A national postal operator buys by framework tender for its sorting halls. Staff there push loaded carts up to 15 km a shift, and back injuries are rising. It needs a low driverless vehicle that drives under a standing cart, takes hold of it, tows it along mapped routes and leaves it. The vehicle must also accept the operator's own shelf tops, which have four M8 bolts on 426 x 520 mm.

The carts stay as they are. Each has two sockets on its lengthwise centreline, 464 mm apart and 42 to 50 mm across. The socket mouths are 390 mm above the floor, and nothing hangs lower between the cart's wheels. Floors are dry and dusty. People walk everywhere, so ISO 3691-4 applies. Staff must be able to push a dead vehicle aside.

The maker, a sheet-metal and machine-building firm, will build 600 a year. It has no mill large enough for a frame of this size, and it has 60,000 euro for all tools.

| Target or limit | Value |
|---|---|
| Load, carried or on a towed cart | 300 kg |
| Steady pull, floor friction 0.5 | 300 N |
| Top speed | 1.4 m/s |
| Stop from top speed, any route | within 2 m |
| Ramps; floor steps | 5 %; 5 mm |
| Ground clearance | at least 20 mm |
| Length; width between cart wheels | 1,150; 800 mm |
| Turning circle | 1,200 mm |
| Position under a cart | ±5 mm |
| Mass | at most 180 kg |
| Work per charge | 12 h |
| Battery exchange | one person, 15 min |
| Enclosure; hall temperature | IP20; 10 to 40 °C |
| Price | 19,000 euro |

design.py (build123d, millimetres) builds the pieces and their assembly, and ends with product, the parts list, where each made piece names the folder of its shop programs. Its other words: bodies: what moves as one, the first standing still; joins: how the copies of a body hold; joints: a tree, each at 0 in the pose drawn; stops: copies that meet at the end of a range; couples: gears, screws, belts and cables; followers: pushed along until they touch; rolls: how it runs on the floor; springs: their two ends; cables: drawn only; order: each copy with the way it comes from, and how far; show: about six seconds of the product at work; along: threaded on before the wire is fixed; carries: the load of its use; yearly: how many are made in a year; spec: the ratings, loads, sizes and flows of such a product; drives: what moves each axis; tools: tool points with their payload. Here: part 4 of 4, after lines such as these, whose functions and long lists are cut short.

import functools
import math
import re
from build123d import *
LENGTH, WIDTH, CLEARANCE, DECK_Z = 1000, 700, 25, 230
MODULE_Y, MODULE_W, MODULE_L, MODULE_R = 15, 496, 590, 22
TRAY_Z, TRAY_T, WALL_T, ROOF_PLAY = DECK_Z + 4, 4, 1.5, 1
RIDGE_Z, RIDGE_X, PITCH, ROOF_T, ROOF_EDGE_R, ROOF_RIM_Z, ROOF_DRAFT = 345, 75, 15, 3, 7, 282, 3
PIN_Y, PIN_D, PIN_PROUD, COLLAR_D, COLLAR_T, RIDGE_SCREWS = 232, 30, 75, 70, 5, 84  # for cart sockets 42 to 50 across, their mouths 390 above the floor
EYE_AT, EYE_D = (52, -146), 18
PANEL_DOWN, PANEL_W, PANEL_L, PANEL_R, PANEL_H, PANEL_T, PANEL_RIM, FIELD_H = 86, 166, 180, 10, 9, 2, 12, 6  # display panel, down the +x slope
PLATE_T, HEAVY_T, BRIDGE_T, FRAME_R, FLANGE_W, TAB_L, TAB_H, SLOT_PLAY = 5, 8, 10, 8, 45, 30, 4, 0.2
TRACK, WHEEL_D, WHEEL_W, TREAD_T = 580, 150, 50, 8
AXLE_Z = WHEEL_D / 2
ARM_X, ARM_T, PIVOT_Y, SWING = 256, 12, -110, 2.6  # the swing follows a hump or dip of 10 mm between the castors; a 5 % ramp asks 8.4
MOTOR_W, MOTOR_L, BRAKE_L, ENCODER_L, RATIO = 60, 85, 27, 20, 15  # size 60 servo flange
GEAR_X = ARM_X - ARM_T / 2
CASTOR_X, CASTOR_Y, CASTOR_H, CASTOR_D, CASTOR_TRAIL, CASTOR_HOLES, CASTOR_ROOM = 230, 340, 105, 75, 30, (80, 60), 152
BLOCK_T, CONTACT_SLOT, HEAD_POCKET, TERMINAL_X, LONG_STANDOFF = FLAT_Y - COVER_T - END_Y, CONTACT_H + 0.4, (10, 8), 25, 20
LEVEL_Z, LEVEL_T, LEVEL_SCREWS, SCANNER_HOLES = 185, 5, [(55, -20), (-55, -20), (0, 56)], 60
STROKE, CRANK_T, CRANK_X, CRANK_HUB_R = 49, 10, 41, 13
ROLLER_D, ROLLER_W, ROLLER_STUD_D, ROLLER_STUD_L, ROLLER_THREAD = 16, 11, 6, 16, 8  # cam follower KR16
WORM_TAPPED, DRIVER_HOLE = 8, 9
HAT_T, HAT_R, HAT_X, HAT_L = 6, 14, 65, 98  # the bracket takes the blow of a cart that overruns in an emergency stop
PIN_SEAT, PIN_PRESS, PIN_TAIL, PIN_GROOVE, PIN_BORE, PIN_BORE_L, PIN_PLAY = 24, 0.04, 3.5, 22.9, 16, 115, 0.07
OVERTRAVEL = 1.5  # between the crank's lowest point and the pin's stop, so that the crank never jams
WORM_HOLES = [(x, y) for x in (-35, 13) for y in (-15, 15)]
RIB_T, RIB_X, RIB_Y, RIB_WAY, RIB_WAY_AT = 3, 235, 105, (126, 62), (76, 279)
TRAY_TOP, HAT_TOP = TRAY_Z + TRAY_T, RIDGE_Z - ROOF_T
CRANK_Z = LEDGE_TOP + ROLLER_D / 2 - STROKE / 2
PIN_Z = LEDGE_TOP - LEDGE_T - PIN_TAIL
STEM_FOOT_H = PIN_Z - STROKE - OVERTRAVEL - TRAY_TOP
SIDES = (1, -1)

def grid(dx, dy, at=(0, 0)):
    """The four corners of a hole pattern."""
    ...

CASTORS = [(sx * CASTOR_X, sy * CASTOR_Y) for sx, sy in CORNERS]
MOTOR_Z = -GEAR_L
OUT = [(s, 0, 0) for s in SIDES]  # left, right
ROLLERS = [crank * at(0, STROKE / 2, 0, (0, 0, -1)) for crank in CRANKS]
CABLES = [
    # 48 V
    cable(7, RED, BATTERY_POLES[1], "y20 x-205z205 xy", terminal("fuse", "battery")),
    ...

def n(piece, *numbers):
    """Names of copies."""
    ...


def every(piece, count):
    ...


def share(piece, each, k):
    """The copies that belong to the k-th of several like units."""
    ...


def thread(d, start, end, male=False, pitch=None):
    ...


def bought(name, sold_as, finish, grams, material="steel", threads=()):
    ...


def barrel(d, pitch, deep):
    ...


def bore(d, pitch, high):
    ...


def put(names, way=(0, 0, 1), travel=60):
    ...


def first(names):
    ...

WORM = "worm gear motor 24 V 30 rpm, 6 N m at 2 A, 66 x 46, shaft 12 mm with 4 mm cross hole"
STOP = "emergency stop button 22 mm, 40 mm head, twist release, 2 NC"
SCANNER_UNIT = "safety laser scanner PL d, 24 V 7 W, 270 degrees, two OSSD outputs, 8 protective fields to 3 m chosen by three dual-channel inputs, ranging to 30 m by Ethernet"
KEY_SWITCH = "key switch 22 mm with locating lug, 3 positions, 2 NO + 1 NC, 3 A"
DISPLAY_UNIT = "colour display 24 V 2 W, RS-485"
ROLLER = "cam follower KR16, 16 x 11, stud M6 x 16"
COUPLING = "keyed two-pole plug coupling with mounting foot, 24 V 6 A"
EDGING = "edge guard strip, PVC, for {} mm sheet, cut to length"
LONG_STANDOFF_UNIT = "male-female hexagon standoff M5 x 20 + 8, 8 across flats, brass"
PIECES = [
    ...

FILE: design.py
    *[bought(name, LONG_STANDOFF_UNIT, "brass", 9, "brass", [thread(5, (0, 0, -1.2), (0, 0, -8), True), thread(5, (0, 0, LONG_STANDOFF), (0, 0, 10))]) for name in ("Tail standoff", "Dock terminal")],
    *[{f"{name} guard": {"bought": EDGING.format(t), "material": "PVC", "finish": "black plastic", "grams": grams, "flexible": True}}
      for name, t, grams in (("Window", PLATE_T, 7), ("Web", PLATE_T, 6), ("Outrigger", PLATE_T, 6), ("Rib", RIB_T, 7))],
    bought("Cable clip", "nylon P-clip 9 mm, 10 wide, for M4", "black plastic", 1.2, "PA6"),
    bought("Band plug", COUPLING, "grey plastic", 14, "PA6"), bought("Plug contact", COUPLING, "brass", 0.7, "brass"),
    bought("Board standoff", "male-female hexagon standoff M3 x 8 + 6, 5.5 across flats, brass", "brass", 1.8, "brass", [thread(3, (0, 0, -0.75), (0, 0, -6), True), thread(3, (0, 0, 8), (0, 0, 2))]),
    bought("Servo drive", "servo drive 48 V, 12 A rated, 35 A peak, separate 24 V logic supply, CAN, quick stop input, safe torque off, encoder loop-through", "black paint", 520, "aluminium"),
    bought("Contactor", "DC contactor 48 V 100 A with mirror contact, coil 24 V 4 W", "black plastic", 190, "PA6"),
    bought("Precharge relay", "precharge relay 58 V with 22 ohm 25 W resistor, coil 24 V 1 W", "aluminium", 70, "aluminium"),
    bought("Fuse block", "fuse block 58 V for plug-in fuses: 50 A drives, 40 A charge, 10 A tap", "red plastic", 140, "PA6"),
    bought("Return bar", "bus bar 100 A, five studs", "black plastic", 80, "PA6"),
    bought("Converter", "DC-DC converter 48 V to 24 V, 10 A", "aluminium", 380, "aluminium"),
    bought("Safety controller", "programmable safety controller PL d, 24 V 6 W: 16 safe inputs, two encoder inputs for safe speed, direction and ramp, 10 safe outputs, 4 relay contacts 6 A, Ethernet", "yellow plastic", 420, "PA6"),
    bought("Controller", "navigation controller 24 V 20 W, two CAN ports, three Ethernet ports, gyroscope", "#24549c paint", 1100, "aluminium"),
    bought("Speaker", "boxed speaker 8 ohm 5 W", "black plastic", 260, "ABS"),
    bought("Wi-Fi client", "industrial Wi-Fi client 24 V 5 W, power over Ethernet", "grey paint", 300, "aluminium"),
    bought("Scanner base", SCANNER_UNIT, "#232426 paint", 420, "aluminium", [thread(4, (x, y, 0), (x, y, 8)) for x, y in grid(SCANNER_HOLES, SCANNER_HOLES)]),
    bought("Scanner window", SCANNER_UNIT, "#0c0a0a plastic", 140, "PC"), bought("Scanner cap", SCANNER_UNIT, "#454648 paint", 110, "aluminium"), bought("Scanner lamp", SCANNER_UNIT, "#7d8082 plastic", 2, "PC"),
    bought("Light band", "LED strip 7 x 3 in an opal PVC sleeve, cyan, 24 V 6 W", "#8fe6ee plastic", 25, "PVC"),
    bought("Key switch", KEY_SWITCH, "#3a3b3d plastic", 40, "PA6", barrel(22, 1.5, 13)), bought("Key contacts", KEY_SWITCH, "grey plastic", 28, "PA6"),
    bought("Main switch", "battery isolator switch 48 V 100 A, four-hole flange, two M8 studs", "black plastic", 160, "PA6"),
    bought("Charge socket", "capped, touch-proof charging socket, four-hole flange: 2 poles 40 A, 2 auxiliary poles 24 V, break contact worked by the plug", "black plastic", 60, "PA6"),
    bought("Panel nut", "panel nut M22 x 1.5", "grey plastic", 4, "PA6", bore(22, 1.5, 5)),
    bought("Antenna", "low Wi-Fi antenna, stud M12", "#2c2e30 plastic", 45, "ABS", barrel(12, 1, 16)), bought("Antenna nut", "panel nut M12 x 1", "nickel", 4, "brass", bore(12, 1, 4)),
    bought("Push button", "panel push button 19 mm, momentary, flush, 5 A", "#6e7073 paint", 20, "stainless steel 304", barrel(19, 1, 16)), bought("Button nut", "panel nut M19 x 1", "nickel", 3, "brass", bore(19, 1, 3)),
    bought("Display", DISPLAY_UNIT, "green plastic", 90, "FR4"), bought("Screen", DISPLAY_UNIT, "#858a8c plastic", 30, "glass"),
    bought("Stop body", STOP, "#c81e1e plastic", 14, "PA6", barrel(22, 1.5, 13)), bought("Stop head", STOP, "#ee1c25 plastic", 14, "PA6"),
    bought("Stop nut", STOP, "grey plastic", 4, "PA6", [thread(22, (0, 0, -PANEL_T), (0, 0, -PANEL_T - 6), pitch=1.5)]), bought("Stop contacts", STOP, "grey plastic", 28, "PA6"),
    bought("Cart sensor", "photoelectric sensor M18, 24 V 30 mA, 200 mm", "black plastic", 30, "ABS", barrel(EYE_D, 1, 30)), bought("Sensor nut", "panel nut M18 x 1", "black plastic", 2, "PA6", bore(EYE_D, 1, 4)),
    bought("Pin bush", "wrapped composite bush 30 x 34 x 20", "bronze", 30, "mild steel strip with sintered bronze and PTFE lining"),
    bought("Wiper", "steel-cased wiper ring 30 x 37 x 4", "#8a8c8e plastic", 5, "rubber NBR"),
    bought("Worm gearbox", WORM, "zinc alloy", 420, "zinc alloy", [thread(4, (x, y, 0), (x, y, -WORM_TAPPED)) for x, y in WORM_HOLES]), bought("Worm motor", WORM, "nickel", 340),
    bought("Worm tags", WORM, "brass", 0.2, "brass"), bought("Worm shaft", WORM, "steel", 57),
    bought("Cross pin", "slotted spring pin ISO 8752 4 x 24, heavy duty, 11.24 kN", "oiled spring steel", 1.411, "spring steel"),
    bought("Roller stud", ROLLER, "steel", 8, threads=[thread(6, (0, 0, ROLLER_THREAD - ROLLER_STUD_L), (0, 0, -ROLLER_STUD_L), True)]), bought("Roller", ROLLER, "steel", 11),
    bought("End switch", "inductive switch M8 x 1, 24 V 10 mA, 2 mm", "nickel", 15, "brass", [thread(8, (0, 0, 0), (0, 0, 30), True, 1)]),
]

SIDE_NAMES, END_NAMES = {1: "left", 2: "right"}, {1: "front", 2: "rear"}
CASTOR_NAMES = {1: "front left", 2: "front right", 3: "rear left", 4: "rear right"}
bodies, joints, stops, couples, followers, springs, drives, joins = {"frame": ["Front floor-1"]}, [], [], [], [], [], [], []


def join(how, one, *others):
    joins.extend([one, other, how] for other in others)


def drive_unit(k):
    return [*[f"{p}-{k}" for p in ("Gearbox case", "Output seal", "Motor housing", "Motor stator", "Front motor bearing", "Rear motor bearing", "Motor brake", "Motor encoder")], *share("Output bearing", 2, k)]


# The frame, the rockers and the module's tray are MIG welded.
join("weld", "Front floor-1", *every("Web", 2), *every("Side rail", 2), "Tunnel bulkhead-1", "Nose bulkhead-1")
join("weld", "Rear floor-1", *every("Web", 2), *every("Side rail", 2), "Tunnel bulkhead-2", *every("Outrigger", 2), *every("Latch post", 2))
join("weld", "Module tray-1", *every("Module wall", 2), *every("Module rib", 2))
join("weld", "Module wall-1", "Module wall-2")
join("snap", "Tunnel bulkhead-1", *every("Window guard", 2))
join("press", "Battery-1", "Battery shroud-1")  # both connector halves come so from their makers
join("press", "Battery socket-1", *every("Signal contact", 4))
for k, s in zip((1, 2), SIDES):
    side, x = SIDE_NAMES[k], s * ARM_X
    bridges = [f"Pivot bridge-{k}", f"Rear castor bridge-{k}", f"Buffer bridge-{k}"]
    join("weld", f"Module wall-{k}", f"Module rib-{3 - k}")
    join("weld", f"Web-{k}", *every("Tunnel bulkhead", 2), "Nose bulkhead-1", f"Outrigger-{k}", f"Latch post-{k}", *bridges)
    join("weld", f"Side rail-{k}", f"Outrigger-{k}", *bridges)
    join("weld", bridges[0], f"Front mounting post-{k}", *share("Pivot lug", 2, k))
    join("weld", bridges[1], f"Mounting post-{k}", f"Outrigger-{k}")
    join("weld", f"Arm plate-{k}", f"Pivot tube-{k}", f"Castor seat-{k}")
    join("snap", f"Web-{k}", *share("Web guard", 2, k))
    join("snap", f"Outrigger-{k}", f"Outrigger guard-{k}")
    join("snap", f"Module rib-{3 - k}", *share("Rib guard", 2, k))
    join("press", f"Pivot tube-{k}", *share("Pivot bush", 2, k))  # bushes and wipers are sold oversize for an H7 bore, and drawn as fitted
    join("snap", f"Pivot shaft-{k}", *share("Circlip", 2, k))
    join("overmould", f"Tread-{k}", f"Wheel hub-{k}")
    join("glue", f"End cover-{k}", *share("Cover tongue", 2, k), f"Light band-{k}")
    bodies[f"{side} arm"] = [*[f"{p}-{k}" for p in ("Arm plate", "Pivot tube", "Castor seat", "Castor plate")], *share("Castor bolt", 4, k), *share("Pivot bush", 2, k), *drive_unit(k), *share("Gearbox screw", 4, k)]
    bodies[f"{side} wheel"] = [f"{p}-{k}" for p in ("Gearbox output", "Key", "Wheel hub", "Tread", "Wheel washer", "Wheel bolt")]
    bodies[f"{side} rotor"] = [f"Motor rotor-{k}"]
    joints += [
        {"name": f"{side} suspension", "type": "hinge", "on": "frame", "moves": f"{side} arm", "at": [x, PIVOT_Y, AXLE_Z], "axis": [1, 0, 0], "range": [-SWING, SWING], "holds_by": "load"},
        {"name": f"{side} wheel", "type": "hinge", "on": f"{side} arm", "moves": f"{side} wheel", "at": [s * TRACK / 2, 0, AXLE_Z], "axis": [1, 0, 0]},
        {"name": f"{side} rotor", "type": "hinge", "on": f"{side} arm", "moves": f"{side} rotor", "at": [s * (GEAR_X + MOTOR_Z), 0, AXLE_Z], "axis": [1, 0, 0]},
    ]
    # The floor sets the rocker. Its range ends where it meets rubber, which gives a little further
    stops += [{"joint": f"{side} suspension", "at": SWING, "between": [f"Arm plate-{k}", f"Buffer-{2 * k}"]}, {"joint": f"{side} suspension", "at": -SWING, "between": [f"Castor seat-{k}", f"Buffer-{2 * k - 1}"]}]
    couples.append({"follows": f"{side} rotor", "drive": f"{side} wheel", "ratio": RATIO, "between": [f"Motor rotor-{k}", f"Gearbox output-{k}"], "unit": True})
    # 1.27 N m, 3.8 at the peak, through 15:1 at 90 %; 1070 degrees a second are 1.4 m/s
    drives.append({"joint": f"{side} wheel", "by": [f"Motor stator-{k}", f"Motor rotor-{k}"], "rated": 17, "peak": 51, "speed": 1070, "brake": True})

for k, (x, y) in enumerate(CASTORS, 1):
    name = f"{CASTOR_NAMES[k]} castor"
    bodies[name], bodies[f"{name} wheels"] = [f"Castor fork-{k}"], share("Castor wheel", 2, k)
    joints += [
        {"name": f"{name} swivel", "type": "hinge", "on": f"{SIDE_NAMES[k]} arm" if y < 0 else "frame", "moves": name, "at": [x, y, CASTOR_H - 12], "axis": [0, 0, 1]},
        {"name": f"{name} wheels", "type": "hinge", "on": name, "moves": f"{name} wheels", "at": [x, y + CASTOR_TRAIL, CASTOR_D / 2], "axis": [1, 0, 0]},
    ]

for k, s in ((1, -1), (2, 1)):
    end, y = END_NAMES[k], MODULE_Y + s * PIN_Y
    join("weld", f"Pin bracket-{k}", *share("Bracket foot", 2, k))
    join("press", f"Cross pin-{k}", f"Crank-{k}", f"Worm shaft-{k}")  # at the 9 N m peak: 1.5 of its 11.2 kN, and 94 MPa in the shaft's hole
    join("press", f"Pin guide-{k}", *share("Pin bush", 2, k), f"Wiper-{k}")
    join("press", f"Pin-{k}", f"Ledge-{k}")
    join("snap", f"Pin-{k}", f"Pin circlip-{k}")
    bodies[f"{end} pin"] = [f"Pin-{k}", f"Ledge-{k}", f"Pin circlip-{k}", f"Pin spring-{k}"]  # only the spring's upper end moves with the pin
    bodies[f"{end} crank"] = [f"{p}-{k}" for p in ("Worm shaft", "Crank", "Cross pin", "Roller stud", "Roller nut")]
    bodies[f"{end} roller"] = [f"Roller-{k}"]
    joints += [
        {"name": f"{end} crank", "type": "hinge", "on": "frame", "moves": f"{end} crank", "at": [s * HAT_X, y, CRANK_Z], "axis": [s, 0, 0], "range": [0, 180]},
        {"name": f"{end} roller", "type": "hinge", "on": f"{end} crank", "moves": f"{end} roller", "at": list(ROLLERS[k - 1].position), "axis": [1, 0, 0]},
        {"name": f"{end} pin", "type": "slide", "on": "frame", "moves": f"{end} pin", "at": [0, y, RIDGE_Z], "axis": [0, 0, 1], "range": [-STROKE - OVERTRAVEL, 0]},
    ]
    stops += [{"joint": f"{end} pin", "at": 0, "between": [f"Ledge-{k}", f"Pin guide-{k}"]}, {"joint": f"{end} pin", "at": -STROKE - OVERTRAVEL, "between": [f"Pin-{k}", f"Spring stem-{k}"]}]
    followers.append({"joint": f"{end} pin", "between": [f"Ledge-{k}", f"Roller-{k}"], "toward": 1})
    springs.append({"copy": f"Pin spring-{k}", "from": ["frame", [0, y, TRAY_TOP + STEM_FOOT_H]], "to": [f"{end} pin", [0, y, PIN_Z + PIN_BORE_L]]})
    # At mid stroke spring and friction ask 5 N m with 150 N on the pin, 7.8 with 300 N; the 2.9 A current limit gives the peak. There is no brake: the worm locks itself
    drives.append({"joint": f"{end} crank", "by": [f"Worm gearbox-{k}", f"Worm shaft-{k}"], "rated": 6, "peak": 9, "speed": 180, "brake": True})

BELOW, NOSE, TAIL = (0, 0, -1), (0, -1, 0), (0, 1, 0)
NEAR_UP, FAR_UP = [[s * math.sin(math.radians(PITCH)), 0, math.cos(math.radians(PITCH))] for s in SIDES]
NEAR_DOWN, FAR_DOWN = [[-v for v in way] for way in (NEAR_UP, FAR_UP)]


def drive_group(k):
    s = SIDES[k - 1]
    out, inward = (s, 0, 0), (-s, 0, 0)
    return {"group": f"{SIDE_NAMES[k]} drive", "steps": [
        first(f"Arm plate-{k}"), put(f"Pivot tube-{k}", out), put(f"Castor seat-{k}", NOSE), put(f"Pivot bush-{2 * k - 1}", (1, 0, 0), 30), put(f"Pivot bush-{2 * k}", (-1, 0, 0), 30),
        put([*drive_unit(k), f"Gearbox output-{k}", f"Motor rotor-{k}"], inward, 80), put(share("Gearbox screw", 4, k), out, 30), put(f"Key-{k}", travel=15)]}


def wheel_steps(k):
    """From the side, as in service."""
    out = OUT[k - 1]
    return [
        {"group": f"{SIDE_NAMES[k]} wheel", "steps": [first(f"Wheel hub-{k}"), put(f"Tread-{k}", out)]},  # moulded round the hub
        put(f"@{SIDE_NAMES[k]} wheel", out, 120), put(f"Wheel washer-{k}", out), put(f"Wheel bolt-{k}", out, 70),
        {"put": [f"Kick bar-{k}"], "path": [[0, 0, 40], [40 * out[0], 0, 0]]}, put(share("Kick bar screw", 2, k), out, 20)]


def bridge_steps(k):
    """Posts and lugs are tacked to their bridges, whose tabs go into the web; the side rail closes on their other tabs."""
    side, out = SIDE_NAMES[k], OUT[k - 1]
    return [
        {"group": f"{side} pivot bridge", "steps": [first(f"Pivot bridge-{k}"), put(share("Pivot lug", 2, k), BELOW, 20), put(f"Front mounting post-{k}", travel=20)]},
        {"group": f"{side} castor bridge", "steps": [first(f"Rear castor bridge-{k}"), put(f"Mounting post-{k}", travel=20)]},
        put(f"@{side} pivot bridge", out, 210), put(f"@{side} castor bridge", out, 210), put(f"Buffer bridge-{k}", out, 210), put(f"Side rail-{k}", out)]


def suspension_steps(k):
    s = SIDES[k - 1]
    return [
        *[put([f"Buffer stud-{b}", f"Buffer-{b}"], BELOW, 140) for b in (2 * k - 1, 2 * k)], drive_group(k), put(f"@{SIDE_NAMES[k]} drive", BELOW, 140),
        put(f"Pivot shaft-{k}", (s, 0, 0), 160), put(f"Circlip-{2 * k - 1}", (s, 0, 0), 60), put(f"Circlip-{2 * k}", (-s, 0, 0), 20)]

def pin_group(k):
    s = -SIDES[k - 1]
    motor, flag = (s, 0, 0), (-s, 0, 0)
    return {"group": f"{END_NAMES[k]} pin unit", "steps": [
        first(f"Pin bracket-{k}"), put(share("Bracket foot", 2, k), BELOW, 20),
        put([f"{p}-{k}" for p in ("Worm gearbox", "Worm motor", "Worm tags", "Worm shaft")], motor, 40), {"put": share("Worm screw", 4, k), "path": [[-s * 20, 0, 0], [0, 0, -120]]},
        {"group": f"{END_NAMES[k]} crank", "steps": [first(f"Crank-{k}"), put([f"Roller stud-{k}", f"Roller-{k}"], flag, 25), put(f"Roller nut-{k}", motor, 15)]},
        {"put": [f"@{END_NAMES[k]} crank"], "path": [[-s * 20, 0, 0], [0, 0, -100]]}, put(f"Cross pin-{k}", (0, s, 0), 80),
        {"group": f"{END_NAMES[k]} guide", "steps": [first(f"Pin guide-{k}"), put(f"Pin bush-{2 * k - 1}", BELOW, 30), put(f"Pin bush-{2 * k}", travel=30), put(f"Wiper-{k}", travel=15)]},
        put(f"@{END_NAMES[k]} guide"), put(share("Guide screw", 4, k), travel=20),
        {"group": f"{END_NAMES[k]} pin", "steps": [first(f"Pin-{k}"), put(f"Ledge-{k}", BELOW, 20), put(f"Pin circlip-{k}", BELOW, 10)]}, put(f"@{END_NAMES[k]} pin", BELOW, 200),
        put(share("End switch", 2, k), flag, 20), put(share("Switch nut", 2, k), flag, 40)]}


def end_cover_steps(k):
    way, back, screws = (NOSE, TAIL, "Nose screw") if k == 1 else (TAIL, NOSE, "Tail screw")
    return [{"group": f"{END_NAMES[k]} cover", "steps": [first(f"End cover-{k}"), put(share("Cover tongue", 2, k), back, 80), put(f"Light band-{k}", way, 160)]},
            put(f"@{END_NAMES[k]} cover", way, 200), put(every(screws, 2), way, 20)]


order = [
    first(["Front floor-1", "Rear floor-1"]), put(every("Outrigger", 2), travel=20), put(every("Web", 2), travel=210), put(every("Tunnel bulkhead", 2), travel=210), put("Nose bulkhead-1", NOSE, 120),
    put(every("Latch post", 2), TAIL, 20), *bridge_steps(1), *bridge_steps(2),
    put(every("Window guard", 2), NOSE, 12), put(every("Outrigger guard", 2), TAIL, 12),
    *[step for k, way in zip((1, 2), OUT[::-1]) for step in (put([*share("Web guard", 2, k), f"Hold-down rail-{k}"], way, 12), put(share("Hold-down screw", 3, k), way, 20))],
    *[step for k, way in zip((1, 2), OUT[::-1]) for step in (put([f"Band plug-{k}", *share("Plug contact", 2, k)], way, 160), put(share("Unit screw", 2, 15 + k), way, 160))],
    *[step for k, way in zip((1, 2), OUT) for step in (put(share("Cable clip", 3, k), way, 20), put(share("Clip screw", 3, k), way, 20))],
    *suspension_steps(1), *suspension_steps(2), *wheel_steps(1), *wheel_steps(2),
    *[put([f"Castor plate-{k}", f"Castor fork-{k}", *share("Castor wheel", 2, k)], BELOW, 100) for k in CASTOR_NAMES], put(every("Castor bolt", 16), BELOW, 100),
    {"group": "charge block", "steps": [first("Charge block-1"), put(every("Charge contact", 2), NOSE, 20), put(every("Contact screw", 4), TAIL, 30), put(every("Dock terminal", 2), TAIL, 40)]},
    put("@charge block", NOSE, 30), put(every("Block screw", 2), NOSE, 30), {"put": every("Terminal screw", 2), "path": [[0, 130, 0], [0, 0, 200]]},
    {"group": "electrics", "steps": [
        first("Electrical plate-1"), put([*every("Servo drive", 2), *every("Contactor", 2), "Precharge relay-1", "Return bar-1", "Converter-1", "Safety controller-1"], travel=20), put(every("Unit screw", 16), travel=110),
        put(share("Board standoff", 4, 1), travel=20), put("Power board-1"), put(share("Board screw", 4, 1))]},
    put("@electrics", travel=210), put(every("Plate screw", 6), travel=200),
    put(["Controller-1", "Speaker-1"], NOSE, 200), put(["Wi-Fi client-1", "Fuse block-1"], TAIL, 270), put("Contactor-3", travel=130), put(n("Unit screw", *range(17, 31)), travel=130),
    {"group": "scanner", "steps": [
        first("Scanner plate-1"), put(["Scanner base-1", "Scanner window-1", "Scanner cap-1", "Scanner lamp-1"], travel=20), put(every("Scanner screw", 4), BELOW, 20),
        put(every("Levelling screw", 3), travel=120), put(share("Levelling nut", 3, 1), BELOW, 40), put(share("Levelling nut", 3, 2), BELOW, 20)]},
    put("@scanner", travel=80),
    put(every("Runner", 2), travel=210), put(every("Runner screw", 4), travel=210), put(["Battery socket-1", *every("Socket contact", 2), *every("Signal contact", 4)], TAIL, 420), put(every("Socket screw", 2), TAIL, 420),
    {"group": "battery", "steps": [first("Battery tray-1"), put(every("Tail standoff", 2), TAIL, 20), put(every("Standoff nut", 2), NOSE, 20), put(["Battery-1", "Battery shroud-1"], travel=130), put(every("Battery screw", 4), BELOW, 20)]},
    put("@battery", TAIL, 400), put(every("Latch screw", 2), TAIL, 20),
    {"group": "catch", "steps": [first(["Catch body-1", "Catch pin-1"]), put("Catch nut-1", OUT[1], 30)]}, put("@catch", OUT[0], 30),
    {"group": "deck", "steps": [
        first("Deck-1"), put(["Key switch-1", "Main switch-1", "Charge socket-1", "Antenna-1", *n("Push button", 1, 2)]), put(every("Flange screw", 8), travel=20),
        put(["Panel nut-1", "Antenna nut-1", *n("Button nut", 1, 2), "Module socket-1"], BELOW), put("Key contacts-1", BELOW, 20), put(n("Coupler screw", 1, 2), BELOW, 20),
        put(every("Locating pin", 2), travel=20), put(every("Locating screw", 2), BELOW, 20)]},
    # The deck's leads are connected through the open ends and the hatchway; then hatch and covers go on.
    put("@deck", travel=130), put("Hatch-1", travel=20), put(every("Deck screw", 14), travel=20),
    *end_cover_steps(1), *end_cover_steps(2),
    *[step for k, way in zip((1, 2), OUT) for step in (put(f"Side cover-{k}", way), put([*share("Side screw", 4, k), *share("Sill screw", 2, k)], way, 25))],
    {"group": "module", "steps": [
        first("Module tray-1"), put("Module wall-1", NOSE, 300), put("Module wall-2", TAIL, 300), put(every("Module rib", 2), travel=110), put(every("Rib guard", 4), NOSE, 10),
        put(every("Spring stem", 2) + every("Keeper rod", 2), travel=110), put(every("Stem screw", 4), BELOW, 25), put(every("Pin spring", 2), travel=110),
        pin_group(1), put("@front pin unit", travel=170), pin_group(2), put("@rear pin unit", travel=170), put(every("Bracket screw", 8), BELOW, 20),
        put(share("Board standoff", 4, 2), travel=110), put("Pin board-1", travel=110), put(share("Board screw", 4, 2), travel=110), put(every("Spacer", 4), travel=110),
        put("Module plug-1", travel=110), put(n("Coupler screw", 3, 4), travel=110)]},
    put("@module"),
    {"group": "roof", "steps": [
        first("Roof-1"),
        {"group": "panel", "steps": [
            first("Bezel-1"), put(["Display-1", "Screen-1"], NEAR_DOWN, 20), put(every("Display screw", 4), NEAR_DOWN, 20), put(n("Push button", 3, 4), NEAR_UP), put(n("Button nut", 3, 4), NEAR_DOWN),
            put(["Stop body-1", "Stop head-1"], NEAR_UP), put("Stop saddle-1", NEAR_DOWN, 30), put("Stop nut-1", NEAR_DOWN, 100), put("Stop contacts-1", NEAR_DOWN, 100)]},
        put("@panel", NEAR_UP, 100), put(every("Bezel screw", 4), NEAR_DOWN), put(["Stop body-2", "Stop head-2"], FAR_UP), put("Stop saddle-2", FAR_DOWN), put("Stop nut-2", FAR_DOWN, 100), put("Stop contacts-2", FAR_DOWN, 100),
        put("Cart sensor-1"), put("Sensor nut-1", BELOW, 70)]},
    put("@roof", travel=170), put(every("Module washer", 4), travel=30), put(every("Module bolt", 4), travel=100), put(every("Ridge screw", 8), travel=20),
]

product = {
    "name": "AMB-300 mobile base with towing module",
    "yearly": 600,
    "pieces": {name: entry for piece in PIECES for name, entry in piece.items()},
    "bodies": bodies,
    "joins": joins,
    "joints": joints,
    "stops": stops,
    "couples": couples,
    "followers": followers,
    "springs": springs,
    "drives": drives,
    # All four posts share the payload; with this module on them, it rides on a towed cart instead
    "tools": [{"on": "Mounting post-1", "at": [0, MODULE_Y, TRAY_Z], "payload_kg": 300}],
    "rolls": {"along": [0, -1, 0], "wheels": [*[[f"{SIDE_NAMES[k]} wheel", f"Tread-{k}"] for k in (1, 2)], *[[f"{name} castor wheels", *share("Castor wheel", 2, k)] for k, name in CASTOR_NAMES.items()]]},
    # 48 V, 50 A: battery (80 A fuse inside; dead until the socket's pilot loop closes) > socket > main switch > 50 A fuse > main contactor > both servo drives (12 A each, 35 A peak); back by the return bar.
    # Precharge: 10 A tap > 22 ohm relay > drives, 0.3 s before the main contactor closes; 2.5 A at the most.
    # Charging, 48 V 30 A, through a 40 A fuse on the battery's side of the main switch. Dock contacts > charge contactor, which the controller closes once it reads the charger's voltage on them.
    # Charging socket > hand contactor, whose coil the charger's own 24 V feeds, so it revives a flat pack too. The plug opens the stop loop. The pack reports charge, current and temperature by CAN (violet).
    # 24 V, 10 A: 10 A tap > converter > power board, with a resettable fuse for each branch. 5 V, 0.5 A: made on the pin board. No two plugs of unlike circuits on a board are alike.
    # Wheel motors and encoders: each on its servo drive, by the orange and the green cable. The violet cable brings the drives CAN and the 24 V for their logic, which a stop leaves on.
    # The safety controller has two channels each from the stop buttons (by pin board and module connector, yellow) and the scanner's OSSD, and inputs of their own for the stop loop
    # (key and charging plug), the controller's READY, deck button 1 and the contactor's mirror contact. The drives loop both sine-cosine encoders through to it (green).
    # By that safe speed it picks the scanner's field: 2.0 m ahead up to 1.4 m/s, 1.1 m to 1.0, 0.5 m to 0.6, 0.25 m to 0.3 m/s, and wider ones in turns. It holds reversing to 0.3 m/s.
    # On the controller's request, by Ethernet, it takes a narrow field that passes between a cart's legs (0.3 m/s at most), or mutes the nose's field for the last 0.25 m to the dock (0.1 m/s, 5 s).
    # Every stop is a ramp of 0.7 m/s2, which it watches; at a standstill, or if the ramp is missed, it drops brakes and drives' enable. A stop button also drops main contactor and pin motors.
    # It restarts only if the contactor's mirror contact has closed: after a stop button on deck button 1, after the scanner once its field has been clear for 2 s.
    # Brakes, 0.3 A each: power board outputs with 26 V clamps, fed through the safety controller. Light bands, charge contactor and precharge relay: power board outputs.
    # Key: off, on, brake release. Release opens the stop loop and feeds both brakes past both controllers, from the 24 V rail or from the charging socket's auxiliary poles.
    # Scanner: fed by the safety controller's cable, read by the controller. Wi-Fi client and speaker: fed by the controller. Key and deck buttons: its inputs, by way of the power board.
    # Module, from the power board: 1 A for logic, 3 A for the motors by way of the safety controller, and RS-485. The pin board drives both pin motors (1 A each, 2.9 A limit)
    # and reads end switches, cart sensor, buttons and display. Each end switch sees the ledge 1 mm early; the crank runs on to its dead centre.
    # Cables are tied at each cable way and P-clip, end in lugs or plugs, and have a hand's length of slack under deck and roof; ties, lugs and slack aren't drawn
    "cables": CABLES,
    "order": order,
    "carries": [{"on": every("Front mounting post", 2) + every("Mounting post", 2), "newtons": 2950}],
    "show": [
        {"move": {"front crank": 180, "rear crank": 180}, "seconds": 0.9},
        {"move": {"roll": 300}, "seconds": 1},
        {"move": {"front crank": 0, "rear crank": 0}, "seconds": 0.9},
        {"light": True, "seconds": 0.3},
        {"move": {"roll": 900}, "seconds": 1.6},
        {"move": {"front crank": 180, "rear crank": 180}, "seconds": 0.9},
        {"move": {"roll": 780, **{f"{name} castor swivel": 180 for name in CASTOR_NAMES.values()}}, "seconds": 0.7},
    ],
    "spec": {
        "size": [LENGTH, WIDTH, RIDGE_Z + PIN_PROUD],
        "grams": 159000,
        "volts": 48,
        "ip": 20,
        "run_hours": 12,
        # The steady pull on each pin, and the blow of a 300 kg cart that crosses its socket's play when the brakes alone stop the robot
        "loads": [{"on": f"Pin-{k}", "newtons": newtons, "way": [0, way, 0], "at": [0, MODULE_Y + s * PIN_Y, RIDGE_Z + PIN_PROUD - 15]} for k, s, newtons, way in ((1, -1, 300, 1), (2, 1, 300, 1), (1, -1, 4700, -1))],
    },
}
